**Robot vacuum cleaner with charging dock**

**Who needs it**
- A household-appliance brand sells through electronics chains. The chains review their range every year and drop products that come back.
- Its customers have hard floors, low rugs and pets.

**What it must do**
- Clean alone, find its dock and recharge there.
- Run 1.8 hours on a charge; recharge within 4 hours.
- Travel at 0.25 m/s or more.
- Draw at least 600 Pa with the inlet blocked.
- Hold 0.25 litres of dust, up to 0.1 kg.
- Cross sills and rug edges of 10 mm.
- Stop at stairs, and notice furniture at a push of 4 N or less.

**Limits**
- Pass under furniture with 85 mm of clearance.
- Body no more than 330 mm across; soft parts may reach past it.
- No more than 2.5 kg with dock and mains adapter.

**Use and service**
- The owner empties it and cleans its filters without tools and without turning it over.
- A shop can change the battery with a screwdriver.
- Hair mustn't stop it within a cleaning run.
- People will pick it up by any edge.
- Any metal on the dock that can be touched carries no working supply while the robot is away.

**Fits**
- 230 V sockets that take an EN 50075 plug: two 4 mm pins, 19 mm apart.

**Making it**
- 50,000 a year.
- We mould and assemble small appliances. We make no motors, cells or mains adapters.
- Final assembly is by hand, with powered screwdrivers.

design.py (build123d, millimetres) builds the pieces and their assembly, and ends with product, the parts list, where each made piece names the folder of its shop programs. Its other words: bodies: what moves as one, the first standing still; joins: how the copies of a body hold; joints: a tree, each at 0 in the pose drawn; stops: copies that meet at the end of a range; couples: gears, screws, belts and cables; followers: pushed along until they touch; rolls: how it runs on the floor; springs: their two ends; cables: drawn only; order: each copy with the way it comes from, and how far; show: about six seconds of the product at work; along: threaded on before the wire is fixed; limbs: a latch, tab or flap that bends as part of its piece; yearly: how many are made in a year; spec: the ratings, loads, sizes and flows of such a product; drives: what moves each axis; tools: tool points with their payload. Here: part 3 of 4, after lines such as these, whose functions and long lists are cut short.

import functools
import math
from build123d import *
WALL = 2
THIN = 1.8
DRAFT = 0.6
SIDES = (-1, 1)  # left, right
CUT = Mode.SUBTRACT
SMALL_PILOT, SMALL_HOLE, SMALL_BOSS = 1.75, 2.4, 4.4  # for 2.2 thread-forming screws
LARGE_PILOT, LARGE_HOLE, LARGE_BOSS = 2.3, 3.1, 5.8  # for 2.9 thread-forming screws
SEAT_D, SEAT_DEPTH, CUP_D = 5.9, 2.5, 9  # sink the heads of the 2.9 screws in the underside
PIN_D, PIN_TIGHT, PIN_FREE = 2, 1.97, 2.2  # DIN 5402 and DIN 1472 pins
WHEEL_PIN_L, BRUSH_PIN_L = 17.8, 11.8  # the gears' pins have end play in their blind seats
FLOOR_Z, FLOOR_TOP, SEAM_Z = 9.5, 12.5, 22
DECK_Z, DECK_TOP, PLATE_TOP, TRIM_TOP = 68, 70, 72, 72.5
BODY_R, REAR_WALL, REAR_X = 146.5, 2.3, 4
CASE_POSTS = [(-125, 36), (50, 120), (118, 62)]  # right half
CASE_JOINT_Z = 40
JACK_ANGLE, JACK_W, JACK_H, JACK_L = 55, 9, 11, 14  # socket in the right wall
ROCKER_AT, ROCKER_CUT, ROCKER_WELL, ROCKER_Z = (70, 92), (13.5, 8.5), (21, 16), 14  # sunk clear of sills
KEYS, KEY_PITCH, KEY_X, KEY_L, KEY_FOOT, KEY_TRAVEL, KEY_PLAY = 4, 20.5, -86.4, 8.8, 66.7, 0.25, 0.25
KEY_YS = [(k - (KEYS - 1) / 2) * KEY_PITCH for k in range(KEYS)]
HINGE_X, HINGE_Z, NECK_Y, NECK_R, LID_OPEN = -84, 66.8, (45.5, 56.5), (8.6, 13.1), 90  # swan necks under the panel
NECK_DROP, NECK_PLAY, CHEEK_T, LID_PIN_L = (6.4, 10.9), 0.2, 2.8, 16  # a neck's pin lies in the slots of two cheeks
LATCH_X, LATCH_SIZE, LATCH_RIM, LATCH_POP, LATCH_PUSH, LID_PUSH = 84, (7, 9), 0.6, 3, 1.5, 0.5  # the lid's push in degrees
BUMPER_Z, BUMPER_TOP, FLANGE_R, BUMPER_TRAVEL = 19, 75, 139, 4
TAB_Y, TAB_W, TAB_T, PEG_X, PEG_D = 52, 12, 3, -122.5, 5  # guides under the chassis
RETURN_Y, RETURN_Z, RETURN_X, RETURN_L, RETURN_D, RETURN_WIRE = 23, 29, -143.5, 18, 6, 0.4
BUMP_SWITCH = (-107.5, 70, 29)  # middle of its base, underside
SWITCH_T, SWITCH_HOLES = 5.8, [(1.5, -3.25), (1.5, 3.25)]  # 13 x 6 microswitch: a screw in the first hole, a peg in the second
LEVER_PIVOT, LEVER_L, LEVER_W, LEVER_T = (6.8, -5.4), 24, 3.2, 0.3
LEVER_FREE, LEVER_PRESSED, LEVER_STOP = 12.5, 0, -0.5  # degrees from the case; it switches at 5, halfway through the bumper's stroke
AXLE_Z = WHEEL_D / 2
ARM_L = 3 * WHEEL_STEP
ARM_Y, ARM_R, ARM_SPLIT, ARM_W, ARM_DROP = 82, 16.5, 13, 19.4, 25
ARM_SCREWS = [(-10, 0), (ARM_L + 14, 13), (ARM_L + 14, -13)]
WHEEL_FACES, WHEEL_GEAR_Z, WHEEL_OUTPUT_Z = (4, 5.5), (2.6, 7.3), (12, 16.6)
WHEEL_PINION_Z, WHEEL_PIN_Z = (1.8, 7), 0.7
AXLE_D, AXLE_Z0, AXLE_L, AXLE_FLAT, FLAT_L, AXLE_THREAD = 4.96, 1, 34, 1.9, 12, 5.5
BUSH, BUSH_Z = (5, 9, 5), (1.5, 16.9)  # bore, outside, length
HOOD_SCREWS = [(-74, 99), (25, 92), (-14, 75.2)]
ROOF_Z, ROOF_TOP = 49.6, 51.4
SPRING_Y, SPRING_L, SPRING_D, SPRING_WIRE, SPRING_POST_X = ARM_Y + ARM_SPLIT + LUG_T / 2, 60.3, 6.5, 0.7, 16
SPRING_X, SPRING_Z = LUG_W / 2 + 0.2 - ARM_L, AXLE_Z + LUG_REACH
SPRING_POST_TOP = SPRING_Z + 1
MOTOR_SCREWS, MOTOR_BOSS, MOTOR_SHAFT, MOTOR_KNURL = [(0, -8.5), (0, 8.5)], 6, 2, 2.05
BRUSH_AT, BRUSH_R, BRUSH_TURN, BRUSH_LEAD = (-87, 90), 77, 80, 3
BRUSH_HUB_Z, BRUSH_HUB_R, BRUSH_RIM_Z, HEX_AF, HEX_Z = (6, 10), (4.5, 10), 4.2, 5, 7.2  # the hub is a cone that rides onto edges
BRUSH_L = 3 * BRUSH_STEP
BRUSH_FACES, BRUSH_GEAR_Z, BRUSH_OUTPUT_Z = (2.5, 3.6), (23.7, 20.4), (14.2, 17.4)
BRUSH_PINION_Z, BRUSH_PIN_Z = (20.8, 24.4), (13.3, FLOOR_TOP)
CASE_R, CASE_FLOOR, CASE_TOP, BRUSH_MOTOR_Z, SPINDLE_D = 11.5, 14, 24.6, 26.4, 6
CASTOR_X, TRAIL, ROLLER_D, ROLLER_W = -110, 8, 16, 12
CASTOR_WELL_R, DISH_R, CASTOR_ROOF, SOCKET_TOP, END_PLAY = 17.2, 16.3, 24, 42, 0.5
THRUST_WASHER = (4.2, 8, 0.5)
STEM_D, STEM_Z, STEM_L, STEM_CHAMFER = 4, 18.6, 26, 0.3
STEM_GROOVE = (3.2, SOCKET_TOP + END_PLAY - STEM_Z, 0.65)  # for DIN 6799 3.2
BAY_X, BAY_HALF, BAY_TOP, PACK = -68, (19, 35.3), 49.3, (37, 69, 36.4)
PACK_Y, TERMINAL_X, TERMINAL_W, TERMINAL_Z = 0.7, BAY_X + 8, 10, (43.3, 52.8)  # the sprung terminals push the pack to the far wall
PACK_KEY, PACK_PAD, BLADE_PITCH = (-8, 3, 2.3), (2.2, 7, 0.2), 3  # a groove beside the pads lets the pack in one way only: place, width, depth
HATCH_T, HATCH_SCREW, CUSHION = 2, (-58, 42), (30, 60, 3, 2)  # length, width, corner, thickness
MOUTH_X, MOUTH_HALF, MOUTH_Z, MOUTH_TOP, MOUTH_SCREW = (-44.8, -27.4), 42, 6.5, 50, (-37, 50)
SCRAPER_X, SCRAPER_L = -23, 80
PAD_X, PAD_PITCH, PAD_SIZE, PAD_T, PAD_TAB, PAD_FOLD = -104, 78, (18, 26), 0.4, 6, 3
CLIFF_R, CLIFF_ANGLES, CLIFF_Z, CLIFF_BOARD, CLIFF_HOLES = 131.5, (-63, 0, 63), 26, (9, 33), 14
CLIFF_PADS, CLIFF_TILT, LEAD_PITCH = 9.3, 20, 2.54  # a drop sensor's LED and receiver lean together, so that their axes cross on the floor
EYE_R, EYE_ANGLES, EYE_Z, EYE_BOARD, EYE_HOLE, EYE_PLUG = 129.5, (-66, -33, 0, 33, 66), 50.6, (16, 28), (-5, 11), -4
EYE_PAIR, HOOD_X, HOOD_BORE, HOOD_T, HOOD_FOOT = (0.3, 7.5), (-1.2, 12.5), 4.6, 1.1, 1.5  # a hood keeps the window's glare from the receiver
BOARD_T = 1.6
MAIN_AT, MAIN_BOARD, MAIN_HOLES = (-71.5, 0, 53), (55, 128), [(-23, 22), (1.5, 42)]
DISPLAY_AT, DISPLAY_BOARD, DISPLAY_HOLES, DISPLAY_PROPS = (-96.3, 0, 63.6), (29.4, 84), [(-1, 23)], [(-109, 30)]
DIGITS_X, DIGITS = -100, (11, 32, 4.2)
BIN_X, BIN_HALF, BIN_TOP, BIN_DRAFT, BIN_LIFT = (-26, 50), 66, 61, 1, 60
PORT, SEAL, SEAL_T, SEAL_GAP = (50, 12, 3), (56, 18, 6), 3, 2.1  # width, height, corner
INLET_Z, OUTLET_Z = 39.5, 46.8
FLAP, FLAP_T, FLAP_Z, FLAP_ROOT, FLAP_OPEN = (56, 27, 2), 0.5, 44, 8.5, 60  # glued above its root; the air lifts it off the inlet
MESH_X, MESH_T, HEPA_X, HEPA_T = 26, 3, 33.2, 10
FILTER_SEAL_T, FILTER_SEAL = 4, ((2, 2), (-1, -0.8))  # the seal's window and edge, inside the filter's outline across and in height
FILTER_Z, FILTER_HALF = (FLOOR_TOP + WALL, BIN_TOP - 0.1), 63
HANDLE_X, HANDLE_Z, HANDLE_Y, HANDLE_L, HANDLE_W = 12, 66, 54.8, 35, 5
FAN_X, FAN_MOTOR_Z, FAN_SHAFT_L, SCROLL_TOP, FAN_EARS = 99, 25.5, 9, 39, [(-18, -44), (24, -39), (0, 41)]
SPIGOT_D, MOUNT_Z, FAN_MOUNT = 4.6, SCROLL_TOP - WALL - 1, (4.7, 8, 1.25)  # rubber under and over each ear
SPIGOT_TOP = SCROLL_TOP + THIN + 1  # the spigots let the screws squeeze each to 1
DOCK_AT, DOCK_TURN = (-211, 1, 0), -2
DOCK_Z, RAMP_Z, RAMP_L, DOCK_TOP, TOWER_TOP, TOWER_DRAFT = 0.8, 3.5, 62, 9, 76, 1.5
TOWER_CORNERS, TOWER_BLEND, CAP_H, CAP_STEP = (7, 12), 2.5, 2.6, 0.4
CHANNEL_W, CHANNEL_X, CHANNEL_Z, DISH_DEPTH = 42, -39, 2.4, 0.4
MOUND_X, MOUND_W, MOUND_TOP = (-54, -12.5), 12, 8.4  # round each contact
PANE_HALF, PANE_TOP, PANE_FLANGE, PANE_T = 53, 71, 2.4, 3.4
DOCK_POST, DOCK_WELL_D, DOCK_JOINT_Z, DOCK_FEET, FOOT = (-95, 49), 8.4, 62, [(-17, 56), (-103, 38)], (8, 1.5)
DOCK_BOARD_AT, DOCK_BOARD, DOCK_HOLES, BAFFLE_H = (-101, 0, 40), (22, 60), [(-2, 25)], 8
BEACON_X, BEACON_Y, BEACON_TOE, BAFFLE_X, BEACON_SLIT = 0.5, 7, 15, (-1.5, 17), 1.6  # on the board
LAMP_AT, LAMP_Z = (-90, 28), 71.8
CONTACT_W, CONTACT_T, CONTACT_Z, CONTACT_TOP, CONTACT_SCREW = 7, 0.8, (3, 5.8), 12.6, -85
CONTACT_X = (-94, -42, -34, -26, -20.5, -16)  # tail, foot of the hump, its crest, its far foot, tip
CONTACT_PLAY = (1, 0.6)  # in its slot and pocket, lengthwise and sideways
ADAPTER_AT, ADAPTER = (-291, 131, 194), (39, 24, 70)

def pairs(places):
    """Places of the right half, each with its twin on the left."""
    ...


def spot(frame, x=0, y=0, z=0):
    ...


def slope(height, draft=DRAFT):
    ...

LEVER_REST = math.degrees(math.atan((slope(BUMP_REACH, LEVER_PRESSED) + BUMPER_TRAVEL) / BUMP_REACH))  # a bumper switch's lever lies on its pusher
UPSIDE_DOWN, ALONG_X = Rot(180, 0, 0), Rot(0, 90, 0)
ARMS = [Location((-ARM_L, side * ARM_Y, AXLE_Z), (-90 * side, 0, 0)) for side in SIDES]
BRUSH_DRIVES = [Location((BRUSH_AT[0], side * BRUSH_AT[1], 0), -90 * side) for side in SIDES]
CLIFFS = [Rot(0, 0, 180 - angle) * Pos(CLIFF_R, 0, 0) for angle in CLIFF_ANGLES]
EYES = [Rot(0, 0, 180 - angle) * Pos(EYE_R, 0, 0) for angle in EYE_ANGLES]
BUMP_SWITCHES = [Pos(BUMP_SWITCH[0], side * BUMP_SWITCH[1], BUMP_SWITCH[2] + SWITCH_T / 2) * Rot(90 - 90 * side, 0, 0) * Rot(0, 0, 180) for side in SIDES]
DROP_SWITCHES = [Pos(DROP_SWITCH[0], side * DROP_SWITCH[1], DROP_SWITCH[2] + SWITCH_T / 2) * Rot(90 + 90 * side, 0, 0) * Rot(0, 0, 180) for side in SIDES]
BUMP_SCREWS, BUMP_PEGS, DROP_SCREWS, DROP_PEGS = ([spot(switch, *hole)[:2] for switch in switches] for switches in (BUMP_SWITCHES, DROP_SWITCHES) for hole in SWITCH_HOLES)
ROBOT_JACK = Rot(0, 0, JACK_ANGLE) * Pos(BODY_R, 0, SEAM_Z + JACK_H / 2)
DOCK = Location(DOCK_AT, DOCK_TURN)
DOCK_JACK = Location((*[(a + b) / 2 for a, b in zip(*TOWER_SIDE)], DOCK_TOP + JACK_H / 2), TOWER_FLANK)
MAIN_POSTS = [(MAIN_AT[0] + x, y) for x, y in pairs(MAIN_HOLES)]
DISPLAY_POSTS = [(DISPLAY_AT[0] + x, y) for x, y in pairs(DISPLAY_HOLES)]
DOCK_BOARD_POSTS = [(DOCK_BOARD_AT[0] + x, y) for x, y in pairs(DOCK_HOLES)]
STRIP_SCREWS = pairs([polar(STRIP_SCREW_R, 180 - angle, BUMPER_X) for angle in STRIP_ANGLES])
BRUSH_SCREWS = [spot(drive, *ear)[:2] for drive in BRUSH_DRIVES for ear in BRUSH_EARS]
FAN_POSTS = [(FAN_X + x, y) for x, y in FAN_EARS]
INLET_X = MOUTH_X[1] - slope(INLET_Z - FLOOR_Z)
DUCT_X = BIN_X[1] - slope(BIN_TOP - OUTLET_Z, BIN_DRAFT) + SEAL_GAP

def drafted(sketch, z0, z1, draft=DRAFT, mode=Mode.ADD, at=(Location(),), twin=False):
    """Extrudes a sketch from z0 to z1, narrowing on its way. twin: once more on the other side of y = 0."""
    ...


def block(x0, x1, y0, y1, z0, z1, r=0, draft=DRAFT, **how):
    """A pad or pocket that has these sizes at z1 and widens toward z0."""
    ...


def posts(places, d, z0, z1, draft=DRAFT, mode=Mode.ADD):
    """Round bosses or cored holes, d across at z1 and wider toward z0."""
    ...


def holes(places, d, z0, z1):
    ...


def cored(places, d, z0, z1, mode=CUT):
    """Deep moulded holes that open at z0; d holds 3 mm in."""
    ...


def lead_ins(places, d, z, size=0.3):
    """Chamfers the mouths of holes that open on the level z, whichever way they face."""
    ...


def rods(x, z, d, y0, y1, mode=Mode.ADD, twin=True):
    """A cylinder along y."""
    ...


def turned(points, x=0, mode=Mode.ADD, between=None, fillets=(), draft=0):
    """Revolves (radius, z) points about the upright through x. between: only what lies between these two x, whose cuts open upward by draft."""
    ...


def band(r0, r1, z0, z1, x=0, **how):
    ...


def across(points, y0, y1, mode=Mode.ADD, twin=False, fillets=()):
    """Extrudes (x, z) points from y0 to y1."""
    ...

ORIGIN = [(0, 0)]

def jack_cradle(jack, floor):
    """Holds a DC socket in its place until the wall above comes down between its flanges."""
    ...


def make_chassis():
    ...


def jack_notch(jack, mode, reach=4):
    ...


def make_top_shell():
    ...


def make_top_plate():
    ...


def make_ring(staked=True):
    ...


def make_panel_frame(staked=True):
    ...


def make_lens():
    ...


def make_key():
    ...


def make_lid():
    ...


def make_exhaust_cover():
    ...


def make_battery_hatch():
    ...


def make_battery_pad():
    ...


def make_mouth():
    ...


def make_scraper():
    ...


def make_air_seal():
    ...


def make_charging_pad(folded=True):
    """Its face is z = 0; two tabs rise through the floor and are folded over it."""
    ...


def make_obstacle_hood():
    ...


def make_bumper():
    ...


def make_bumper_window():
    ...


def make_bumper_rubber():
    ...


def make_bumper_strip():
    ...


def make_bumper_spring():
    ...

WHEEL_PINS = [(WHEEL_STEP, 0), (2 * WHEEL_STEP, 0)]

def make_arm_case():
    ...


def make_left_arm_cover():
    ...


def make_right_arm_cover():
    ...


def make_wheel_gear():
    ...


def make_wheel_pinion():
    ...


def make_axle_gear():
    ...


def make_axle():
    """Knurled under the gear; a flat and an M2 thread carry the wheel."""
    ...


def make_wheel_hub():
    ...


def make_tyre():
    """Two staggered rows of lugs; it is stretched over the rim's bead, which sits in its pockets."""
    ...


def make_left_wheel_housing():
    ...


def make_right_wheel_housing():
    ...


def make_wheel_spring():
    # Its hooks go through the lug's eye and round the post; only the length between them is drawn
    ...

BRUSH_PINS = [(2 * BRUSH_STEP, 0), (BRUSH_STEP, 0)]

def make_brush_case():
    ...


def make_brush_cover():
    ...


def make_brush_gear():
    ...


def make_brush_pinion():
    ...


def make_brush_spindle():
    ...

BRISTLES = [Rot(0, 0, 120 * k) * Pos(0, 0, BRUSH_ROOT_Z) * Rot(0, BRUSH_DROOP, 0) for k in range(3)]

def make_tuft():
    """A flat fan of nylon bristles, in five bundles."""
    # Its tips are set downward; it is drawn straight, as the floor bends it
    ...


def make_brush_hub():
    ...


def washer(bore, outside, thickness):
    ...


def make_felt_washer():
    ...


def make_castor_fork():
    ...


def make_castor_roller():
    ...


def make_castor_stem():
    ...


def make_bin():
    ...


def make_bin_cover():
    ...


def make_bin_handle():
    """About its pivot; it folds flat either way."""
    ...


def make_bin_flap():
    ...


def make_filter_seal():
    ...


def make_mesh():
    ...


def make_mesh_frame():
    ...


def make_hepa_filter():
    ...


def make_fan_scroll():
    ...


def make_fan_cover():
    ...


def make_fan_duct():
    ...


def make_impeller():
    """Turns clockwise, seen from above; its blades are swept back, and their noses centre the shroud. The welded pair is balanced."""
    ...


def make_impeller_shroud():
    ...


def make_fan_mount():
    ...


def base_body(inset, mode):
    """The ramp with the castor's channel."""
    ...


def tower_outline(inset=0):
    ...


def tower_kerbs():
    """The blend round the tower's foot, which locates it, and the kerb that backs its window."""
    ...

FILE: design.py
def contact_slots(mode):
    """A contact rises through its slot. Its tip rests under the roof of a pocket in the mound's nose, and stays off the floor when it is pressed"""
    for start, end, top in ((CONTACT_X[1], CONTACT_X[4], MOUND_TOP), (CONTACT_X[3], CONTACT_X[5], CONTACT_Z[1] + CONTACT_T)):
        half = CONTACT_W / 2 + CONTACT_PLAY[1] + slope(MOUND_TOP - top)
        block(start - CONTACT_PLAY[0], end + CONTACT_PLAY[0], PAD_PITCH / 2 - half, PAD_PITCH / 2 + half, DOCK_Z, top, 1, mode=mode, twin=True)


def make_dock_base():
    wires, contacts, pegs = (pairs([(x, PAD_PITCH / 2)]) for x, _ in CONTACT_HOLES)
    seat = CONTACT_Z[0] + CONTACT_T
    with BuildPart() as mounds:
        block(*MOUND_X, (PAD_PITCH - MOUND_W) / 2, (PAD_PITCH + MOUND_W) / 2, RAMP_Z, MOUND_TOP, MOUND_W / 2 - 0.5, 3, twin=True)
        fillet(mounds.edges().group_by(Axis.Z)[-1], 1.4)
        base_body(THIN / 2, CUT)
    with BuildPart() as base:
        base_body(0, Mode.ADD)
        base_body(THIN, CUT)
        add([*tower_kerbs(), jack_cradle(DOCK_JACK, DOCK_TOP), mounds.part])
        holes([(CHANNEL_X, 0)], CHANNEL_W - 3, CHANNEL_Z, CHANNEL_Z - DISH_DEPTH)
        posts(pairs([DOCK_POST]), DOCK_WELL_D + 3.2, DOCK_TOP, DOCK_JOINT_Z + 1.5)
        posts(pairs([DOCK_POST]), LARGE_BOSS + 0.2, DOCK_JOINT_Z + 1.5, DOCK_JOINT_Z, 20, CUT)  # centres the tower's boss
        posts(DOCK_BOARD_POSTS, SMALL_BOSS, DOCK_TOP, DOCK_BOARD_AT[2])
        posts(contacts, 5, DOCK_TOP - 1, seat)
        posts(pegs, 3.6, DOCK_TOP - 1, seat)
        posts(pegs, 1.9, seat, seat - 1.5, 0)  # keep the contacts straight
        posts(pairs(DOCK_FEET[:1]), FOOT[0] + 1, RAMP_Z, FOOT[1], 0)
        posts(pairs(DOCK_FEET[1:]), FOOT[0] + 1, DOCK_TOP - 1, FOOT[1])
        posts(pairs(DOCK_FEET[1:]), FOOT[0] - 2.5, DOCK_TOP, FOOT[1] + THIN, mode=CUT)
        posts(pairs([DOCK_POST]), DOCK_WELL_D, DOCK_Z, DOCK_JOINT_Z - WALL, mode=CUT)
        holes(pairs([DOCK_POST]), LARGE_HOLE, DOCK_TOP, DOCK_JOINT_Z)
        cored(DOCK_BOARD_POSTS, SMALL_PILOT, DOCK_BOARD_AT[2], DOCK_BOARD_AT[2] - 14)
        cored(contacts, SMALL_PILOT, seat, DOCK_TOP)
        holes(wires, 3, DOCK_Z + 4, DOCK_TOP)
        contact_slots(CUT)
    return base.part


def tower_body(inset, mode=Mode.ADD):
    """Outside, its top stands a step in, like a cap."""
    with BuildPart() as body:
        drafted(tower_outline(inset), DOCK_TOP, TOWER_TOP - (inset or CAP_H), TOWER_DRAFT)
        if not inset:
            drafted(tower_outline(slope(TOWER_TOP - CAP_H - DOCK_TOP, TOWER_DRAFT) + CAP_STEP), TOWER_TOP - CAP_H, TOWER_TOP, TOWER_DRAFT)
            fillet(body.faces().sort_by(Axis.Z)[-1].edges(), 1.8)
    add(body.part, mode=mode)


def pane_block(gap, mode, reach=-60):
    block(-90, reach, -PANE_HALF - gap, PANE_HALF + gap, DOCK_TOP, PANE_TOP + gap, mode=mode)


def make_dock_tower():
    with BuildPart() as ribs:  # back the window's upper edge
        block(-89, -60, -0.7, 0.7, TOWER_TOP - 1, PANE_TOP - 3, at=[Pos(0, y) for y in (-38, 0, 38)])
        drafted(tower_outline(PANE_T + 0.1 + slope(TOWER_TOP - DOCK_TOP, TOWER_DRAFT)), TOWER_TOP, PANE_TOP - 4, mode=Mode.INTERSECT)
    with BuildPart() as tower:
        tower_body(0)
        tower_body(WALL, CUT)
        pane_block(0.15, CUT)
        add(ribs.part)
        jack_notch(DOCK_JACK, CUT)
        posts(pairs([DOCK_POST]), LARGE_BOSS, TOWER_TOP - 1, DOCK_JOINT_Z)
        cored(pairs([DOCK_POST]), LARGE_PILOT, DOCK_JOINT_Z, TOWER_TOP - WALL)
        posts([LAMP_AT], 5.4, TOWER_TOP - 1, LAMP_Z + 1, 0)
        holes([LAMP_AT], 3.08, LAMP_Z, TOWER_TOP)
        lead_ins([LAMP_AT], 3.08, LAMP_Z + 1)
    return tower.part


def make_dock_window():
    """Its flange is cemented behind the tower's wall."""
    with BuildPart() as pane:
        tower_body(0)
        tower_body(WALL, CUT)
        pane_block(0, Mode.INTERSECT)
        with BuildPart(mode=Mode.PRIVATE) as flange:
            tower_body(WALL)
            drafted(tower_outline(PANE_T), DOCK_TOP, TOWER_TOP, TOWER_DRAFT, CUT)
            pane_block(PANE_FLANGE, Mode.INTERSECT)
        add(flange.part)
    return pane.part


def baffle_channels(mode):
    """A cell for each beacon. The middle one has a slit; the outer ones are open from their LED's centre line outward."""
    (back, front), roof, half = BAFFLE_X, BAFFLE_H - 1.4, BEACON_Y / 2 - 0.6
    block(back, front - 1.4, -half, half, 0, roof, mode=mode)
    block(back, front - 1.4, half + 1.2, 18.6, 0, roof, mode=mode, twin=True)
    block(front - 2, front + 1, -BEACON_SLIT / 2, BEACON_SLIT / 2, 0, roof, mode=mode)
    block(5, front + 1, BEACON_Y, 21, 0, roof, mode=mode, twin=True)


def make_dock_baffle():
    """Stands on the dock's board; it parts the left beam from the right on the centre line, and narrows the middle one."""
    x, y = DOCK_HOLES[0]
    with BuildPart() as baffle:
        block(BAFFLE_X[0] - 1.3, BAFFLE_X[1], -20, 20, 0, BAFFLE_H)
        baffle_channels(CUT)
        block(x - 3, 4.5, 19, y + 3, 0, 1.5, draft=0, twin=True)
        holes(pairs(DOCK_HOLES), SMALL_HOLE, 0, 1.5)
    return baffle.part


CONTACT_PATH = list(zip(CONTACT_X, [CONTACT_Z[0] + CONTACT_T / 2] * 2 + [CONTACT_TOP - CONTACT_T / 2] * 2 + [CONTACT_Z[1] + CONTACT_T / 2] * 2))
CONTACT_BENDS = (2, 4, 4, 1.6)  # inside radii
CONTACT_HOLES = [(CONTACT_X[0] + 2, 1.2), (CONTACT_SCREW, SMALL_HOLE), (CONTACT_SCREW + 5.5, 2)]  # for the wire, the screw and the peg


def make_dock_contact():
    with BuildPart() as contact:
        with BuildSketch(Plane.XZ):
            with BuildLine() as middle:
                Polyline(*CONTACT_PATH)
                for corner, radius in zip(CONTACT_PATH[1:], CONTACT_BENDS):
                    fillet(middle.vertices().sort_by_distance((*corner, 0))[0], radius + CONTACT_T / 2)
                offset(amount=CONTACT_T / 2, side=Side.BOTH, kind=Kind.ARC)
            make_face()
        extrude(amount=CONTACT_W / 2, both=True)
        block(CONTACT_X[0], CONTACT_X[-1], -5, 5, 0, 20, draft=0, mode=Mode.INTERSECT)
        for x, d in CONTACT_HOLES:
            holes([(x, 0)], d, 0, 5)
    return contact.part


# ---- Bare boards
def board(size, places, d):
    with BuildPart() as bare:
        with BuildSketch():
            RectangleRounded(*size, 1.5)
            with Locations(*places):
                Circle(d / 2, mode=CUT)
        extrude(amount=BOARD_T)
    return bare.part


def make_main_board():
    return board(MAIN_BOARD, pairs(MAIN_HOLES), 3.2)


def make_display_board():
    return board(DISPLAY_BOARD, pairs(DISPLAY_HOLES), SMALL_HOLE)


def make_drop_sensor_board():
    with BuildPart() as bare:
        add(board(CLIFF_BOARD, pairs([(0, CLIFF_HOLES)]), SMALL_HOLE))
        holes(pairs([(end * LEAD_PITCH / 2, CLIFF_PADS) for end in SIDES]), 0.9, 0, BOARD_T)
    return bare.part


def make_obstacle_board():
    with BuildPart() as bare:
        add(board(EYE_BOARD, pairs([EYE_HOLE]), SMALL_HOLE))
        holes(pairs([(EYE_PAIR[0], EYE_PAIR[1] + end * LEAD_PITCH / 2) for end in SIDES]), 0.9, 0, BOARD_T)
    return bare.part


def make_dock_board():
    return board(DOCK_BOARD, pairs(DOCK_HOLES), SMALL_HOLE)


# ---- Bought parts
def screw(d, length, head, high, tip):
    """Pan head with a cross recess."""
    with BuildPart() as part:
        turned([(0, -length), (tip / 2, -length), (d / 2, (d - tip) * (1 if tip < d / 2 else 0.5) - length), (d / 2, 0), (head / 2, 0), (head / 2, high), (0, high)], fillets=[(5, high * 0.5)])
        block(-head * 0.28, head * 0.28, -d * 0.1, d * 0.1, high, high * 0.45, draft=0, mode=CUT, at=[Rot(0, 0, 0), Rot(0, 0, 90)])
    return part.part


def make_tiny_screw(length):
    return screw(1.7, length, 3.2, 1.4, 0.3)


def make_small_screw(length):
    return screw(2.2, length, 4.2, 1.8, 0.4)


def make_large_screw(length):
    return screw(2.9, length, 5.5, 2.4, 0.6)


def make_m2_screw(length):
    return screw(2, length, 4, 1.6, 1.5)


def make_pin(length):
    with BuildPart() as pin:
        posts(ORIGIN, PIN_D, 0, length, 0)
        chamfer(pin.edges().filter_by(GeomType.CIRCLE), 0.2)
    return pin.part


def make_e_clip():
    with BuildPart() as clip:
        band(STEM_GROOVE[0] / 2, 3.5, 0, 0.6)
        block(0, 4, -1.35, 1.35, 0, 0.6, draft=0, mode=CUT)
    return clip.part


def make_motor(d, length, tail=0):
    """A can motor, its face on z = 0 and its shaft toward +z; tail: the board of an encoder behind it."""
    with BuildPart() as motor:
        turned([(0, -length), (d / 2, -length), (d / 2, 0), (MOTOR_BOSS / 2, 0), (MOTOR_BOSS / 2, 1.2), (0, 1.2)], fillets=[(1, 0.5), (2, 0.8)])
        if tail:
            posts(ORIGIN, d - 4, -length, -length - 1.6, 0)
            block(-9.5, -7.5, -2, 2, -length - 1.6, -length - tail, draft=0)  # Hall sensor
            block(7.5, 11.5, -7, 7, -length, -length - tail, draft=0)  # six-way socket
        holes(ORIGIN, MOTOR_SHAFT + 0.06, -length - tail if tail else 1 - length, 2)
        holes(MOTOR_SCREWS, 2, -3, 0)
    return motor.part


def make_rotor(behind, ahead, magnet=0, knurl=0):
    with BuildPart() as rotor:
        posts(ORIGIN, MOTOR_SHAFT, -behind, ahead, 0)
        if knurl:
            posts(ORIGIN, MOTOR_KNURL, ahead - 0.6 - knurl, ahead - 0.6, 0)
        if magnet:
            posts(ORIGIN, magnet, -behind, 3 - behind, 0)
    return rotor.part


def make_microswitch():
    """Subminiature, 12.8 x 6.5 x 5.8; its base is x = 0 and its lever lies toward +x."""
    with BuildPart() as switch:
        block(0, 6.5, -6.4, 6.4, -SWITCH_T / 2, SWITCH_T / 2, draft=0)
        block(-3.5, 0, -0.25, 0.25, -0.6, 0.6, draft=0, at=[Pos(0, y) for y in (-5.08, 0, 5.08)])
        holes(SWITCH_HOLES, 2, -3, 3)
        holes([LEVER_PIVOT], 1.3, -LEVER_W / 2 - 0.1, LEVER_W / 2 + 0.1)
    return switch.part


def make_switch_lever():
    with BuildPart() as lever:
        block(-LEVER_T / 2, LEVER_T / 2, 0, LEVER_L, -LEVER_W / 2, LEVER_W / 2, draft=0)
        posts(ORIGIN, 1.2, -LEVER_W / 2, LEVER_W / 2, 0)
    return lever.part


def make_tact_switch():
    with BuildPart() as switch:
        block(-2.6, 2.6, -2.6, 2.6, 0, 0.9, 0.8, 0)
        holes(ORIGIN, 2.1, 0.3, 1)
    return switch.part


def make_tact_plunger():
    with BuildPart() as plunger:
        posts(ORIGIN, 2, 0.3 + KEY_TRAVEL, 1.5, 0)
    return plunger.part


def make_digits():
    with BuildPart() as digits:
        block(-DIGITS[0] / 2, DIGITS[0] / 2, -DIGITS[1] / 2, DIGITS[1] / 2, 0, DIGITS[2], draft=0)
    return digits.part


def make_latch():
    """Push-push latch; its rim lies on z = 0 and two barbs catch under a panel of 2."""
    x, y = LATCH_SIZE[0] / 2, LATCH_SIZE[1] / 2
    with BuildPart() as latch:
        block(-x, x, -y, y, -12.5, 0, draft=0)
        block(-x - 1, x + 1, -y - 1, y + 1, 0, LATCH_RIM, draft=0)
        for end in SIDES:
            across([(end * x, -WALL), (end * (x + 0.6), -WALL), (end * x, -6)], -2, 2)
        block(-2.5, 2.5, -3.5, 3.5, -11.5, 1, draft=0, mode=CUT)
    return latch.part


def make_latch_slider():
    with BuildPart() as slider:
        block(-2.4, 2.4, -3.4, 3.4, -9.5, -0.5, draft=0)
        block(-2.4, 2.4, -1.8, 1.8, -3.5, 0, draft=0, mode=CUT)
    return slider.part

def make_rocker_housing():
    """15 x 10.5; its rim seats on z = 0."""
    x, y = ROCKER_CUT[0] / 2 - 0.15, ROCKER_CUT[1] / 2 - 0.15
    with BuildPart() as housing:
        block(-7.5, 7.5, -5.25, 5.25, 0, 1.5, 1, 0)
        block(-x, x, -y, y, -10.5, 0, draft=0)
        for end in SIDES:
            across([(end * x, -1.5), (end * (x + 0.7), -1.5), (end * x, -6.8)], -1.9, 1.9)
        block(-5.6, 5.6, -3.4, 3.4, -4, 2, draft=0, mode=CUT)
        rods(0, 0.75, 1.3, 0, 3.85, CUT)
        block(-0.4, 0.4, -1.4, 1.4, -16.5, -10.5, draft=0, at=[Pos(0, 0), Pos(5, 0)])
    return housing.part


def make_rocker():
    with BuildPart() as rocker:
        across([(-5, -1.5), (5, -1.5), (5, 2), (0, 1.05), (-5, 2)], -3.25, 3.25)
        rods(0, 0, 1.2, 0, 3.8)
    return rocker.part


def make_jack():
    """DC socket 5.5 x 2.1, its mouth toward +x; two flanges take a wall of 2.3 that ends at x = 0."""
    with BuildPart() as jack:
        block(-JACK_L, 0, -JACK_W / 2, JACK_W / 2, -JACK_H / 2, JACK_H / 2, draft=0)
        block(0, 1, -JACK_W / 2 - 1.2, JACK_W / 2 + 1.2, -JACK_H / 2, JACK_H / 2, draft=0, at=[Pos(0.05, 0), Pos(-REAR_WALL - 1.4, 0)])
        block(0, 0.1, -JACK_W / 2, JACK_W / 2, -JACK_H / 2, JACK_H / 2, draft=0)
        with Locations(Location((-4, 0, 0), (0, 90, 0))):
            Cylinder(2.74, 11, mode=CUT)
        with Locations(Location((-5.5, 0, 0), (0, 90, 0))):
            Cylinder(1, 8)
    return jack.part


def make_dc_plug():
    """Barrel 5.5 x 2.1 toward -z."""
    with BuildPart() as plug:
        turned([(1.05, -9.5), (2.75, -9.5), (2.75, 0), (4.4, 0), (4, 17), (3, 18), (2, 27), (0, 27), (0, -1), (1.05, -1)])
        for k in range(3):
            band(2, 4, 19 + 2.5 * k, 20 + 2.5 * k, mode=CUT)
    return plug.part


def make_adapter():
    """Wall adapter; Europlug to EN 50075: two 4 mm pins, 19 apart."""
    deep, wide, high = ADAPTER
    with BuildPart() as adapter:
        Box(deep, wide, high)
        fillet(adapter.edges().filter_by(Axis.X).group_by(Axis.Z)[-1], 6)
        back = adapter.faces().sort_by(Axis.X)[0]
        with BuildSketch(mode=Mode.PRIVATE) as seam:  # between the case and its base
            add(Plane.YZ.offset(-deep / 2).to_local_coords(back))
            add(offset(seam.sketch, -0.4, mode=Mode.PRIVATE), mode=CUT)
        extrude(Plane.YZ.offset(5 - deep / 2) * seam.sketch, 0.6, dir=(1, 0, 0), mode=CUT)
        fillet(adapter.faces().sort_by(Axis.X)[-1].edges(), 1.5)
        with Locations(Location((deep / 2, 0, 10 - high / 2), (0, 90, 0))):  # its pilot lamp
            Cylinder(1.5, 0.8, mode=CUT)
        with BuildSketch(Plane.YZ.offset(-deep / 2)):
            with Locations((0, 14)):
                Polygon((0, -17.6), (6.8, -11), (6.8, 11), (0, 17.6), (-6.8, 11), (-6.8, -11), align=None)
        extrude(amount=-26)
        with Locations(*[Location((-deep / 2 - 26 - 9.5, 0, 14 + end * 9.5), (0, 90, 0)) for end in SIDES]):
            Cylinder(2, 19)
        posts([(-8, 0)], 5, -high / 2, -high / 2 - 12, 8)
        for k in range(3):  # ribs of the strain relief
            band(2.1, 5, -high / 2 - 3 - 2.8 * k, -high / 2 - 4.2 - 2.8 * k, -8, mode=CUT)
    return adapter.part


def make_battery():
    """Four 18650 cells in a sleeve; the cap at one end has three pads and a groove."""
    end, (x, wide, deep), (pad_w, pad_h, pad_t) = -PACK[1] / 2, PACK_KEY, PACK_PAD
    with BuildPart() as pack:
        Box(*PACK, align=(Align.CENTER, Align.CENTER, Align.MIN))
        fillet(pack.edges().filter_by(Axis.Y), 9)
        block(x - wide / 2, x + wide / 2, end, end + deep, 0, PACK[2], draft=0, mode=CUT)
        block(-pad_w / 2, pad_w / 2, end - pad_t, end, PACK[2] - 1 - pad_h, PACK[2] - 1, draft=0, at=[Pos(TERMINAL_X - BAY_X + k * BLADE_PITCH, 0) for k in (-1, 0, 1)])
    return pack.part


def make_battery_terminals():
    """Three sprung blades toward +y; its flanges take the bay's wall, whose inner face is y = 0."""
    half, high = TERMINAL_W / 2, TERMINAL_Z[1] - TERMINAL_Z[0]
    reach = BAY_HALF[1] + PACK_Y - PACK[1] / 2 - PACK_PAD[2]
    with BuildPart() as terminals:
        block(-half, half, -6.2, 0.2, 0, high, draft=0)
        for y in (0.15, -WALL - 1.2):
            block(-half - 1.2, half + 1.2, y, y + 0.9, 0, high, draft=0)
        with BuildSketch(Plane.YZ):
            Polygon((1, 0.2), (reach, 2.2), (reach, 3.2), (1, 4.4), align=None)
        blade = extrude(amount=0.8, both=True)
        add([blade.moved(Pos(BLADE_PITCH * side, 0, 0)) for side in SIDES])
    return terminals.part


def make_lamp(leads=4):
    with BuildPart() as lamp:
        turned([(0, 0), (1.9, 0), (1.9, 1), (1.5, 1), (1.5, 5.2), (0, 5.2)], fillets=[(4, 1.45)])
        block(-0.25, 0.25, LEAD_PITCH / 2 - 0.25, LEAD_PITCH / 2 + 0.25, -leads, 0, draft=0, twin=True)
    return lamp.part


def make_leaning_lamp():
    """A 3 mm LED or phototransistor on a board whose face is z = 0; its leads are formed to lean it toward -x."""
    bend, stand = 0.8, 1.4
    with BuildPart() as lamp:
        add(make_lamp(stand + 0.1).moved(Location((0, 0, bend), (0, -CLIFF_TILT, 0)) * Pos(0, 0, stand)))
        block(-0.3, 0.3, LEAD_PITCH / 2 - 0.3, LEAD_PITCH / 2 + 0.3, -BOARD_T - 0.6, bend + 0.1, draft=0, twin=True)
    return lamp.part


def make_lying_lamp():
    """The same, with its leads bent square: it looks along +x."""
    height, reach = 2, 1.3
    with BuildPart() as lamp:
        add(make_lamp(reach).moved(Pos(reach, 0, height) * ALONG_X))
        block(-0.3, 0.3, LEAD_PITCH / 2 - 0.3, LEAD_PITCH / 2 + 0.3, -BOARD_T - 0.6, height + 0.3, draft=0, twin=True)
    return lamp.part


def make_foot():
    with BuildPart() as foot:
        posts(ORIGIN, FOOT[0] - 0.8, 0, -FOOT[1], 15)
    return foot.part


def at(places, z, turn=Location()):
    return [Pos(x, y, z) * turn for x, y in places]


TO_LEFT, UPRIGHT = Rot(90, 0, 0), Plane.YZ.location
FAN, CASTOR = Pos(FAN_X, 0, 0), Pos(CASTOR_X, 0, 0)
BRUSHES = [drive * Rot(0, 0, -side * BRUSH_TURN + BRUSH_LEAD) for side, drive in zip(SIDES, BRUSH_DRIVES)]
BRUSH_MOTORS = [drive * Pos(BRUSH_L, 0, BRUSH_MOTOR_Z) * UPSIDE_DOWN for drive in BRUSH_DRIVES]
MOTOR_SCREW_PLACES = ([arm * place for arm in ARMS for place in at(MOTOR_SCREWS, WALL)] + [motor * place for motor in BRUSH_MOTORS for place in at(MOTOR_SCREWS, THIN)]
                      + [FAN * place for place in at(MOTOR_SCREWS, FAN_MOTOR_Z + THIN)])
WHEELS = [arm * Pos(ARM_L, 0, 0) for arm in ARMS]
ROCKER = Pos(*ROCKER_AT, ROCKER_Z) * UPSIDE_DOWN
LATCH = Pos(LATCH_X, 0, DECK_Z)
TERMINALS = Pos(TERMINAL_X, -BAY_HALF[1], TERMINAL_Z[0])
FILTER_MID = sum(FILTER_Z) / 2
BIN_FLAP = Location((BIN_X[0] + WALL + slope(BIN_TOP - FLAP_Z, BIN_DRAFT), 0, FLAP_Z), (0, -BIN_DRAFT, 0)) * UPRIGHT
EYE_LEDS, EYE_RECEIVERS = ([eye * Pos(0, 0, EYE_Z - BOARD_T) * UPSIDE_DOWN * Pos(EYE_PAIR[0], side * EYE_PAIR[1], 0) for eye in EYES] for side in (1, -1))
CLIFF_LEDS, CLIFF_RECEIVERS = ([cliff * Pos(0, 0, CLIFF_Z) * UPSIDE_DOWN * Rot(0, 0, turn) * Pos(CLIFF_PADS, 0, 0) for cliff in CLIFFS] for turn in (90, -90))
KEY_PLACES = [(KEY_X, y) for y in KEY_YS]
DISPLAY_TOP = DISPLAY_AT[2] + BOARD_T
PLUG = DOCK * DOCK_JACK * Pos(1.05, 0, 0) * ALONG_X
WALL_SOCKET = Location(ADAPTER_AT, DOCK_TURN)  # the house's socket holds the adapter

if __name__ == "__main__":
    tiny_10, small_6, small_7, small_9, large_9, large_13 = make_tiny_screw(10), *map(make_small_screw, (6, 6.5, 9.5)), *map(make_large_screw, (9.5, 13))
    m2_4, m2_6, pin_6, lid_pin, pin_18, wheel_pin, brush_pin = make_m2_screw(4), make_m2_screw(6), *map(make_pin, (6, LID_PIN_L, 18, WHEEL_PIN_L, BRUSH_PIN_L))
    arm_case, wheel_gear, wheel_pinion, axle_gear, axle, hub, tyre = make_arm_case(), make_wheel_gear(), make_wheel_pinion(), make_axle_gear(), make_axle(), make_wheel_hub(), make_tyre()
    wheel_motor, wheel_rotor, bush, wheel_spring, hook_washer = make_motor(24.4, 30.8, 6), make_rotor(36, 7.5, 12, 4.5), washer(*BUSH), make_wheel_spring(), washer(2.7, 6, 0.5)
    brush_case, brush_cover, brush_gear, brush_pinion, spindle = make_brush_case(), make_brush_cover(), make_brush_gear(), make_brush_pinion(), make_brush_spindle()
    brush_motor, brush_rotor, brush_hub, tuft, felt = make_motor(32, 19.5), make_rotor(18.4, 6, knurl=3), make_brush_hub(), make_tuft(), make_felt_washer()
    switch, lever, key, tact, plunger, jack = make_microswitch(), make_switch_lever(), make_key(), make_tact_switch(), make_tact_plunger(), make_jack()
    drop_board, obstacle_board, seal, pad, mount = make_drop_sensor_board(), make_obstacle_board(), make_air_seal(), make_charging_pad(), make_fan_mount()
    bumper_spring, contact, foot, fan_washer = make_bumper_spring(), make_dock_contact(), make_foot(), washer(3.2, 7, 0.5)
    leaning_lamp, lying_lamp, hood = make_leaning_lamp(), make_lying_lamp(), make_obstacle_hood()
    assembly = Compound(children=[
        Location() * make_chassis(),  # Chassis-1
        Location() * make_top_shell(),  # Top shell-1
        *[place * large_9 for place in at(pairs(CASE_POSTS), CASE_JOINT_Z - WALL, UPSIDE_DOWN)],  # Case screw
        Location() * make_top_plate(),  # Top plate-1
        Location() * make_ring(),  # Ring-1
        Location() * make_panel_frame(),  # Panel frame-1
        Location() * make_lens(),  # Lens-1
        Location() * make_exhaust_cover(),  # Exhaust cover-1
        *[place * key for place in at(KEY_PLACES, 0)],  # Key
        *[place * tact for place in at(KEY_PLACES, DISPLAY_TOP)],  # Key switch
        *[place * plunger for place in at(KEY_PLACES, DISPLAY_TOP)],  # Key switch plunger
        Location(DISPLAY_AT) * make_display_board(),  # Display board-1
        Location((DIGITS_X, 0, DISPLAY_TOP)) * make_digits(),  # LED display-1
        *[place * small_6 for place in at(DISPLAY_POSTS, DISPLAY_AT[2], UPSIDE_DOWN)],  # Display screw
        Location() * make_lid(),  # Lid-1
        *[Location((HINGE_X, side * (sum(NECK_Y) - LID_PIN_L) / 2, HINGE_Z), (-90 * side, 0, 0)) * lid_pin for side in SIDES],  # Lid pin
        LATCH * make_latch(),  # Latch-1
        LATCH * make_latch_slider(),  # Latch slider-1
        Location() * make_bumper(),  # Bumper-1
        Location() * make_bumper_window(),  # Bumper window-1
        Location() * make_bumper_rubber(),  # Bumper rubber-1
        Location() * make_bumper_strip(),  # Bumper strip-1
        *[place * small_7 for place in at(STRIP_SCREWS, BUMPER_Z - WALL, UPSIDE_DOWN)],  # Strip screw
        *[place * bumper_spring for place in at(pairs([(RETURN_X, RETURN_Y)]), RETURN_Z, ALONG_X)],  # Bumper spring
        *[place * switch for place in BUMP_SWITCHES + DROP_SWITCHES],  # Microswitch
        *[place * Location((*LEVER_PIVOT, 0), -angle) * lever for places, angle in ((BUMP_SWITCHES, LEVER_REST), (DROP_SWITCHES, LEVER_FREE)) for place in places],  # Microswitch lever
        *[place * tiny_10 for place in at(BUMP_SCREWS, BUMP_SWITCH[2] + SWITCH_T) + at(DROP_SCREWS, ROOF_TOP + SWITCH_T)],  # Switch screw
        *[arm * arm_case for arm in ARMS],  # Arm case
        ARMS[0] * make_left_arm_cover(),  # Left arm cover-1
        ARMS[1] * make_right_arm_cover(),  # Right arm cover-1
        *[arm * place * small_9 for arm in ARMS for place in at(ARM_SCREWS, ARM_SPLIT + WALL)],  # Arm screw
        *[arm * wheel_motor for arm in ARMS],  # Wheel motor
        *[arm * wheel_rotor for arm in ARMS],  # Wheel motor rotor
        *[arm * Pos(0, 0, WHEEL_PINION_Z[0]) * wheel_pinion for arm in ARMS],  # Wheel pinion
        *[arm * place * wheel_pin for arm in ARMS for place in at(WHEEL_PINS, WHEEL_PIN_Z)],  # Wheel gear pin
        *[arm * Pos(*pin, z) * wheel_gear for arm in ARMS for pin, z in zip(WHEEL_PINS, WHEEL_GEAR_Z)],  # Wheel gear
        *[wheel * Pos(0, 0, z) * bush for wheel in WHEELS for z in BUSH_Z],  # Axle bush
        *[wheel * Pos(0, 0, AXLE_Z0) * axle for wheel in WHEELS],  # Axle
        *[wheel * Pos(0, 0, WHEEL_OUTPUT_Z[0]) * axle_gear for wheel in WHEELS],  # Axle gear
        *[wheel * hub for wheel in WHEELS],  # Wheel hub
        *[wheel * tyre for wheel in WHEELS],  # Tyre
        *[wheel * Pos(0, 0, AXLE_Z0 + AXLE_L + WALL) * m2_6 for wheel in WHEELS],  # Axle screw
        Location() * make_left_wheel_housing(),  # Left wheel housing-1
        Location() * make_right_wheel_housing(),  # Right wheel housing-1
        *[place * large_9 for place in at(pairs(HOOD_SCREWS), AXLE_Z + WALL)],  # Housing screw
        *[place * wheel_spring for place in at(pairs([(SPRING_X, SPRING_Y)]), SPRING_Z, ALONG_X)],  # Wheel spring
        *[place * hook_washer for place in at(pairs([(SPRING_POST_X, SPRING_Y)]), SPRING_POST_TOP)],  # Spring washer
        *[place * small_6 for place in at(pairs([(SPRING_POST_X, SPRING_Y)]), SPRING_POST_TOP + 0.5)],  # Spring screw
        *[drive * brush_case for drive in BRUSH_DRIVES],  # Brush case
        *[drive * brush_cover for drive in BRUSH_DRIVES],  # Brush cover
        *[place * small_9 for place in at(BRUSH_SCREWS, BRUSH_MOTOR_Z)],  # Brush case screw
        *[motor * brush_motor for motor in BRUSH_MOTORS],  # Brush motor
        *[motor * brush_rotor for motor in BRUSH_MOTORS],  # Brush motor rotor
        *[drive * Pos(BRUSH_L, 0, BRUSH_PINION_Z[1]) * UPSIDE_DOWN * brush_pinion for drive in BRUSH_DRIVES],  # Brush pinion
        *[drive * Pos(*pin, z) * brush_pin for drive in BRUSH_DRIVES for pin, z in zip(BRUSH_PINS, BRUSH_PIN_Z)],  # Brush gear pin
        *[drive * Pos(*pin, z) * UPSIDE_DOWN * brush_gear for drive in BRUSH_DRIVES for pin, z in zip(BRUSH_PINS, BRUSH_GEAR_Z)],  # Brush gear
        *[brush * Rot(0, 0, -BRUSH_LEAD) * spindle for brush in BRUSHES],  # Brush spindle
        *[brush * Pos(0, 0, BRUSH_HUB_Z[1]) * felt for brush in BRUSHES],  # Felt washer
        *[brush * brush_hub for brush in BRUSHES],  # Brush hub
        *[brush * place * tuft for brush in BRUSHES for place in BRISTLES],  # Tuft
        *[brush * Pos(0, 0, BRUSH_HUB_Z[0]) * UPSIDE_DOWN * small_6 for brush in BRUSHES],  # Brush screw
        *[place * m2_4 for place in MOTOR_SCREW_PLACES],  # Motor screw
        CASTOR * make_castor_fork(),  # Castor fork-1
        CASTOR * Pos(TRAIL, 0, ROLLER_D / 2) * TO_LEFT * make_castor_roller(),  # Castor roller-1
        CASTOR * Pos(TRAIL, 9, ROLLER_D / 2) * TO_LEFT * pin_18,  # Castor pin-1
        CASTOR * Pos(0, 0, STEM_Z) * make_castor_stem(),  # Castor stem-1
        CASTOR * Pos(0, 0, CASTOR_ROOF - THRUST_WASHER[2]) * washer(*THRUST_WASHER),  # Castor washer-1
        CASTOR * Pos(0, 0, STEM_Z + STEM_GROOVE[1] + 0.02) * make_e_clip(),  # Castor clip-1
        Location((BAY_X, PACK_Y, BAY_TOP - PACK[2])) * make_battery(),  # Battery-1
        TERMINALS * make_battery_terminals(),  # Battery terminals-1
        Location() * make_battery_hatch(),  # Battery hatch-1
        Location((BAY_X, 0, FLOOR_Z + HATCH_T)) * make_battery_pad(),  # Battery pad-1
        *[place * large_9 for place in at(pairs([HATCH_SCREW]), FLOOR_Z + SEAT_DEPTH, UPSIDE_DOWN)],  # Hatch screw
        Location() * make_mouth(),  # Mouth-1
        Location((SCRAPER_X, 0, FLOOR_Z)) * make_scraper(),  # Scraper-1
        *[place * large_9 for place in at(pairs([MOUTH_SCREW]), MOUTH_Z + SEAT_DEPTH, UPSIDE_DOWN)],  # Mouth screw
        Location((INLET_X, 0, INLET_Z), (0, -DRAFT, 0)) * UPRIGHT * seal,  # Air seal-1
        Location((DUCT_X - SEAL_T, 0, OUTLET_Z)) * UPRIGHT * seal,  # Air seal-2
        Location() * make_bin(),  # Bin-1
        BIN_FLAP * make_bin_flap(),  # Bin flap-1
        Location() * make_bin_cover(),  # Bin cover-1
        Location((HANDLE_X, 0, HANDLE_Z)) * make_bin_handle(),  # Bin handle-1
        *[Location((HANDLE_X, side * (HANDLE_Y - 2.8), HANDLE_Z), (-90 * side, 0, 0)) * pin_6 for side in SIDES],  # Handle pin
        Pos(MESH_X, 0, FILTER_MID) * UPRIGHT * make_mesh_frame(),  # Mesh frame-1
        Pos(MESH_X, 0, FILTER_MID) * UPRIGHT * make_mesh(),  # Mesh-1
        Pos(HEPA_X, 0, FILTER_MID) * UPRIGHT * make_hepa_filter(),  # HEPA filter-1
        Pos(HEPA_X - FILTER_SEAL_T, 0, FILTER_MID) * UPRIGHT * make_filter_seal(),  # Filter seal-1
        FAN * make_fan_scroll(),  # Fan scroll-1
        FAN * make_fan_cover(),  # Fan cover-1
        FAN * make_fan_duct(),  # Fan duct-1
        FAN * make_impeller(),  # Impeller-1
        FAN * make_impeller_shroud(),  # Impeller shroud-1
        FAN * Pos(0, 0, FAN_MOTOR_Z) * make_motor(24, 12),  # Fan motor-1
        FAN * Pos(0, 0, FAN_MOTOR_Z) * make_rotor(10.9, FAN_SHAFT_L, knurl=3),  # Fan motor rotor-1
        *[place * mount for place in at(FAN_POSTS, MOUNT_Z) + at(FAN_POSTS, SPIGOT_TOP - FAN_MOUNT[2])],  # Fan mount
        *[place * fan_washer for place in at(FAN_POSTS, SPIGOT_TOP)],  # Fan washer
        *[place * large_13 for place in at(FAN_POSTS, SPIGOT_TOP + 0.5)],  # Fan screw
        Location(MAIN_AT) * make_main_board(),  # Main board-1
        *[place * large_9 for place in at(MAIN_POSTS, MAIN_AT[2] + BOARD_T)],  # Board screw
        *[cliff * Pos(0, 0, CLIFF_Z + BOARD_T) * UPSIDE_DOWN * drop_board for cliff in CLIFFS],  # Drop sensor board
        *[place * leaning_lamp for place in CLIFF_LEDS],  # Drop sensor LED
        *[place * leaning_lamp for place in CLIFF_RECEIVERS],  # Drop sensor receiver
        *[cliff * Pos(0, -CLIFF_HOLES, CLIFF_Z + BOARD_T) * small_6 for cliff in CLIFFS],  # Drop sensor screw
        *[eye * Pos(0, 0, EYE_Z) * UPSIDE_DOWN * obstacle_board for eye in EYES],  # Obstacle board
        *[place * lying_lamp for place in EYE_LEDS],  # Obstacle LED
        *[place * lying_lamp for place in EYE_RECEIVERS],  # Obstacle receiver
        *[eye * Pos(0, 0, EYE_Z - BOARD_T) * UPSIDE_DOWN * hood for eye in EYES],  # Obstacle hood
        *[eye * Pos(EYE_HOLE[0], -EYE_HOLE[1], EYE_Z - BOARD_T - HOOD_FOOT) * UPSIDE_DOWN * small_9 for eye in EYES],  # Obstacle screw
        *[place * pad for place in at(pairs([(PAD_X, PAD_PITCH / 2)]), FLOOR_Z - PAD_T)],  # Charging pad
        ROCKER * make_rocker_housing(),  # Power switch-1
        ROCKER * Location((0, 0, 0.75), (0, -11, 0)) * make_rocker(),  # Power switch rocker-1
        *[place * jack for place in (ROBOT_JACK, DOCK * DOCK_JACK)],  # DC socket
        DOCK * make_dock_base(),  # Dock base-1
        DOCK * make_dock_tower(),  # Dock tower-1
        DOCK * make_dock_window(),  # Dock window-1
        *[DOCK * place * large_9 for place in at(pairs([DOCK_POST]), DOCK_JOINT_Z - WALL, UPSIDE_DOWN)],  # Dock screw
        DOCK * Pos(DOCK_BOARD_AT) * make_dock_board(),  # Dock board-1
        DOCK * Pos(DOCK_BOARD_AT) * Pos(0, 0, BOARD_T) * make_dock_baffle(),  # Dock baffle-1
        *[DOCK * place * small_9 for place in at(DOCK_BOARD_POSTS, DOCK_BOARD_AT[2] + BOARD_T + 1.5)],  # Baffle screw
        *[DOCK * place * contact for place in at(pairs([(0, PAD_PITCH / 2)]), 0)],  # Dock contact
        *[DOCK * place * small_6 for place in at(pairs([(CONTACT_SCREW, PAD_PITCH / 2)]), CONTACT_Z[0], UPSIDE_DOWN)],  # Contact screw
        *[DOCK * place * foot for place in at(pairs(DOCK_FEET), FOOT[1])],  # Dock foot
        DOCK * Pos(*LAMP_AT, LAMP_Z) * make_lamp(),  # Dock lamp-1
        PLUG * make_dc_plug(),  # DC plug-1
        WALL_SOCKET * make_adapter(),  # Adapter-1
    ])


# ---- The product
def made(name, material, finish, **more):
    return {name: {"folder": name.lower().replace(" ", "_"), "material": material, "finish": finish, **more}}


def bought(name, what, material, finish, grams, **more):
    return {name: {"bought": what, "material": material, "finish": finish, "grams": grams, **more}}


def standard(what, *names):
    return {name: {"bought": what} for name in names}


def copies(name, first, last=None):
    return [f"{name}-{k}" for k in (range(first, last + 1) if last else range(1, first + 1))]


def way(frame, x=0, y=0, z=0):
    return [round(b - a, 4) for a, b in zip(frame.position, (frame * Pos(x, y, z)).position)]


def put(names, source=(0, 0, 1), travel=70, **more):
    return {"put": [names] if isinstance(names, str) else names, "from": list(source), "travel": travel, **more}


def group(name, steps, source=(0, 0, 1), travel=70):
    return [{"group": name, "steps": steps}, put("@" + name, source, travel)]


def hinge(name, on, place, axis, **more):
    return {"name": name, "type": "hinge", "on": on, "moves": name, "at": list(place), "axis": list(axis), **more}


def slide(name, on, place, axis, travel, **more):
    return {"name": name, "type": "slide", "on": on, "moves": name, "at": list(place), "axis": list(axis), "range": travel, **more}


BLACK, SATIN, GLOSS, SILVER, SMOKED = "#17171a plastic", "#26272b plastic", "#0b0b0d plastic", "#d9dadd paint", "#120d10 plastic"
RUN = 260
UP, DOWN, Y_AXIS = (0, 0, 1), (0, 0, -1), (0, 1, 0)
MOTOR_THREADS = [{"male": False, "d": 2, "pitch": 0.4, "from": [x, y, 0], "to": [x, y, -3]} for x, y in MOTOR_SCREWS]
WHEEL_MOTOR = "brushed DC motor 370, 12 V, 4500 rpm, 2.5 mN m, stall 1.1 A, knurled shaft, with Hall encoder"
BRUSH_MOTOR = "brushed DC motor 500, flat, 12 V, 5300 rpm, 1.2 mN m, stall 0.5 A, knurled shaft"
FAN_MOTOR = "brushless DC motor 2412 with driver and speed signal, 14.4 V 12 W, 13000 rpm, knurled shaft"
MICROSWITCH, TACT = "subminiature microswitch 13 x 6 with 24 mm lever, 3 A, 0.4 N", "tactile switch 5.2 x 5.2 x 1.5, SMD, 1.6 N"
GROOVED_PIN, GEAR_PIN = "half-length grooved pin DIN 1472", "ground steel pin DIN 5402-3"
PUSH_LATCH, POWER_SWITCH = "push-push latch 7 x 9, snap-in, 3 N", "miniature snap-in rocker KCD11, one pole, 3 A"

pieces = {}
for name in ("Chassis", "Top shell", "Exhaust cover", "Battery hatch", "Bumper", "Bumper strip", "Left wheel housing", "Right wheel housing", "Arm case", "Left arm cover",
             "Right arm cover", "Wheel hub", "Mouth", "Fan scroll", "Fan cover", "Fan duct", "Dock baffle", "Obstacle hood"):
    pieces |= made(name, "ABS", BLACK)
for names, material, finish in (
        (("Top plate", "Lid"), "ABS", SATIN), (("Ring", "Panel frame"), "ABS", SILVER), (("Key",), "ABS", SILVER), (("Dock base", "Dock tower"), "ABS", GLOSS),
        (("Lens", "Bumper window", "Dock window"), "PC", SMOKED), (("Bin", "Bin cover"), "ABS", "clear"), (("Bin handle", "Impeller", "Impeller shroud"), "ABS", "grey plastic"),
        (("Wheel gear", "Brush gear"), "acetal (POM)", "white plastic"), (("Axle gear", "Brush spindle"), "PA6", "white plastic"), (("Castor fork", "Brush case", "Brush cover"), "acetal (POM)", BLACK),
        (("Castor roller",), "PA6", "grey plastic"), (("Mesh frame",), "PP", "white plastic"), (("Brush hub",), "TPU", "black rubber"), (("Tyre",), "rubber NR", "black rubber"),
        (("Bumper rubber", "Scraper", "Fan mount", "Bin flap"), "rubber EPDM", "black rubber"), (("Air seal", "Filter seal", "Battery pad"), "foam", "dark grey foam"), (("Felt washer",), "felt", "grey felt"),
        (("Wheel pinion", "Brush pinion"), "brass C360", "brass"), (("Axle",), "stainless steel 303", "steel"), (("Castor stem",), "cold-heading steel C10C", "zinc steel"),
        (("Wheel spring", "Bumper spring"), "spring steel", "steel"), (("Charging pad",), "brass C260", "nickel"), (("Dock contact",), "phosphor bronze", "nickel"),
        (("Main board", "Display board", "Drop sensor board", "Obstacle board", "Dock board"), "FR4", "green")):
    for name in names:
        pieces |= made(name, material, finish)
for name in ("Ring", "Panel frame", "Charging pad"):
    pieces[name]["set"] = True
pieces["Dock contact"]["flexible"] = True
pieces["Axle"]["threads"] = [{"male": False, "d": 2, "pitch": 0.4, "from": [0, 0, AXLE_L], "to": [0, 0, AXLE_L - AXLE_THREAD]}]
pieces |= {
    **standard("TAPPING 2.2x6", "Display screw", "Spring screw", "Brush screw", "Drop sensor screw", "Contact screw"),
    **standard("TAPPING 1.7x10", "Switch screw"), **standard("TAPPING 2.2x6.5", "Strip screw"), **standard("TAPPING 2.2x9.5", "Arm screw", "Brush case screw", "Baffle screw", "Obstacle screw"),
    **standard("TAPPING 2.9x9.5", "Case screw", "Housing screw", "Hatch screw", "Mouth screw", "Board screw", "Dock screw"),
    **standard("TAPPING 2.9x13", "Fan screw"), **standard("ISO7089 M3", "Fan washer"),
    **standard("ISO7045 M2x4", "Motor screw"), **standard("ISO7045 M2x6", "Axle screw"),  # both bought with a locking patch
    **bought("Handle pin", f"{GROOVED_PIN} 2 x 6", "steel", "steel", 0.15), **bought("Lid pin", f"centre-grooved pin ISO 8742 2 x {LID_PIN_L}", "steel", "steel", 0.4),
    **bought("Castor pin", f"{GROOVED_PIN} 2 x 18", "steel", "steel", 0.45),
    **bought("Brush gear pin", f"{GEAR_PIN} 2 x {BRUSH_PIN_L}", "steel", "steel", 0.29), **bought("Wheel gear pin", f"{GEAR_PIN} 2 x {WHEEL_PIN_L}", "steel", "steel", 0.44),
    **standard("ISO7089 M2.5", "Spring washer"), **standard("DIN6799 3.2", "Castor clip"),
    **standard("FOOT 8x1.5", "Dock foot"), **standard("LED 3", "Dock lamp"),
    **bought("Wheel motor", WHEEL_MOTOR, "steel", "zinc steel", 54, threads=MOTOR_THREADS), **bought("Wheel motor rotor", WHEEL_MOTOR, "steel", "steel", 3),
    **bought("Brush motor", BRUSH_MOTOR, "steel", "zinc steel", 44, threads=MOTOR_THREADS), **bought("Brush motor rotor", BRUSH_MOTOR, "steel", "steel", 0.6),
    **bought("Fan motor", FAN_MOTOR, "steel", "zinc steel", 28, threads=MOTOR_THREADS), **bought("Fan motor rotor", FAN_MOTOR, "steel", "steel", 0.5),
    **bought("Axle bush", "sintered bronze bush 5 x 9 x 5", "sintered bronze", "bronze", 1.5), **bought("Castor washer", "PTFE thrust washer 4.2 x 8 x 0.5", "PTFE", "white plastic", 0.04),
    **bought("Drop sensor LED", "infrared LED SFH 4346, 3 mm, 940 nm, run at 0.015 W, formed leads", "epoxy", "black plastic", 0.1),
    **bought("Drop sensor receiver", "phototransistor SFH 309 FA, 3 mm, with daylight filter, formed leads", "epoxy", "black plastic", 0.1),
    **bought("Obstacle LED", "infrared LED SFH 4346, 3 mm, 940 nm, run at 0.015 W, leads bent square", "epoxy", "black plastic", 0.1),
    **bought("Obstacle receiver", "phototransistor SFH 309 FA, 3 mm, with daylight filter, leads bent square", "epoxy", "black plastic", 0.1),
    **bought("Microswitch", MICROSWITCH, "PBT", "black plastic", 0.6), **bought("Microswitch lever", MICROSWITCH, "stainless steel", "steel", 0.1),
    **bought("Key switch", TACT, "PA66", "steel", 0.1), **bought("Key switch plunger", TACT, "brass", "brass", 0.02),
    **bought("Latch", PUSH_LATCH, "acetal", "black plastic", 0.8), **bought("Latch slider", PUSH_LATCH, "acetal", "black plastic", 0.3),
    **bought("Power switch", POWER_SWITCH, "PA66", "black plastic", 1.4), **bought("Power switch rocker", POWER_SWITCH, "PA66", "black plastic", 0.5),
    **bought("LED display", "four-digit seven-segment LED display 0.28 inch, common cathode, SMD", "epoxy", "dark grey plastic", 2),
    **bought("Battery", "Li-ion battery pack 4S1P 18650, 14.4 V 2400 mAh, with protection board, thermistor, three end pads and a keyway", "steel", "blue plastic", 200),
    **bought("Battery terminals", "three-way sprung battery connector, slide-in, 3 mm pitch, 5 A", "PBT", "black plastic", 1),
    **bought("Tuft", "nylon bristle tuft, 0.15 mm filaments, 47 long, tips set 3 mm down", "PA6", "#101012 plastic", 0.2, flexible=True),

    **bought("Mesh", "polyester filter mesh, 200 micron, cut to size", "PET", "white fabric", 0.8),
    **bought("HEPA filter", "pleated HEPA filter cartridge 127 x 46 x 10", "paper", "white paper", 14),
    **bought("DC socket", "DC barrel socket 5.5 x 2.1, slide-in, 24 V 2.5 A", "PBT", "black plastic", 2),
    **bought("DC plug", "moulded DC barrel plug 5.5 x 2.1 on the adapter's lead", "PVC", "black plastic", 4),
    **bought("Adapter", "plug-in power supply 230 V to 19 V, 1 A, short-circuit proof, double insulated, Europlug", "PC", GLOSS, 85)}

bodies = {"chassis": [], "bumper": ["Bumper-1", "Bumper window-1", "Bumper rubber-1", "Bumper strip-1", *copies("Strip screw", 4)],
          "lid": ["Lid-1", *copies("Lid pin", 2)], "latch": ["Latch slider-1"], "power switch": ["Power switch rocker-1"],
          "castor": ["Castor fork-1", "Castor pin-1", "Castor stem-1", "Castor washer-1", "Castor clip-1"], "castor roller": ["Castor roller-1"],
          "fan": ["Fan motor rotor-1", "Impeller-1", "Impeller shroud-1"],
          "bin": ["Bin-1", "Bin flap-1", "Bin cover-1", "Mesh frame-1", "Mesh-1", "HEPA filter-1", "Filter seal-1", *copies("Handle pin", 2)], "bin handle": ["Bin handle-1"],
          "dock": [*[f"{name}-1" for name in ("Dock base", "Dock tower", "Dock window", "Dock board", "Dock baffle", "Dock lamp", "DC plug", "Adapter")], "DC socket-2",
                   *copies("Dock foot", 4), *[copy for name in ("Dock screw", "Baffle screw", "Dock contact", "Contact screw") for copy in copies(name, 2)]]}
joints = [slide("bumper", "chassis", (PEG_X, 0, BUMPER_Z), (1, 0, 0), [0, BUMPER_TRAVEL]),  # it also yaws a little on its pegs
          hinge("lid", "chassis", (HINGE_X, 0, HINGE_Z), (0, -1, 0), range=[-LID_PUSH, LID_OPEN], holds_by="hand"),  # shut, the jaws inside the latch hold its strike
          slide("latch", "chassis", spot(LATCH), UP, [-LATCH_PUSH, LATCH_POP]),
          hinge("power switch", "chassis", spot(ROCKER, z=0.75), way(ROCKER, y=1), range=[0, 22], holds_by=["Power switch rocker-1", "Power switch-1"]),
          hinge("castor", "chassis", spot(CASTOR, z=CASTOR_ROOF), UP), hinge("castor roller", "castor", spot(CASTOR, TRAIL, 0, ROLLER_D / 2), Y_AXIS),
          hinge("fan", "chassis", spot(FAN, z=FAN_MOTOR_Z), UP),
          slide("bin", "chassis", (HANDLE_X, 0, FLOOR_TOP), UP, [0, BIN_LIFT], comes_out=True, holds_by="hand", after={"lid": LID_OPEN}),
          hinge("bin handle", "bin", (HANDLE_X, 0, HANDLE_Z), Y_AXIS, range=[0, 180], holds_by="hand", after={"lid": LID_OPEN}),
          slide("dock", "chassis", DOCK_AT, (-1, 0, 0), [0, RUN], loose=True)]
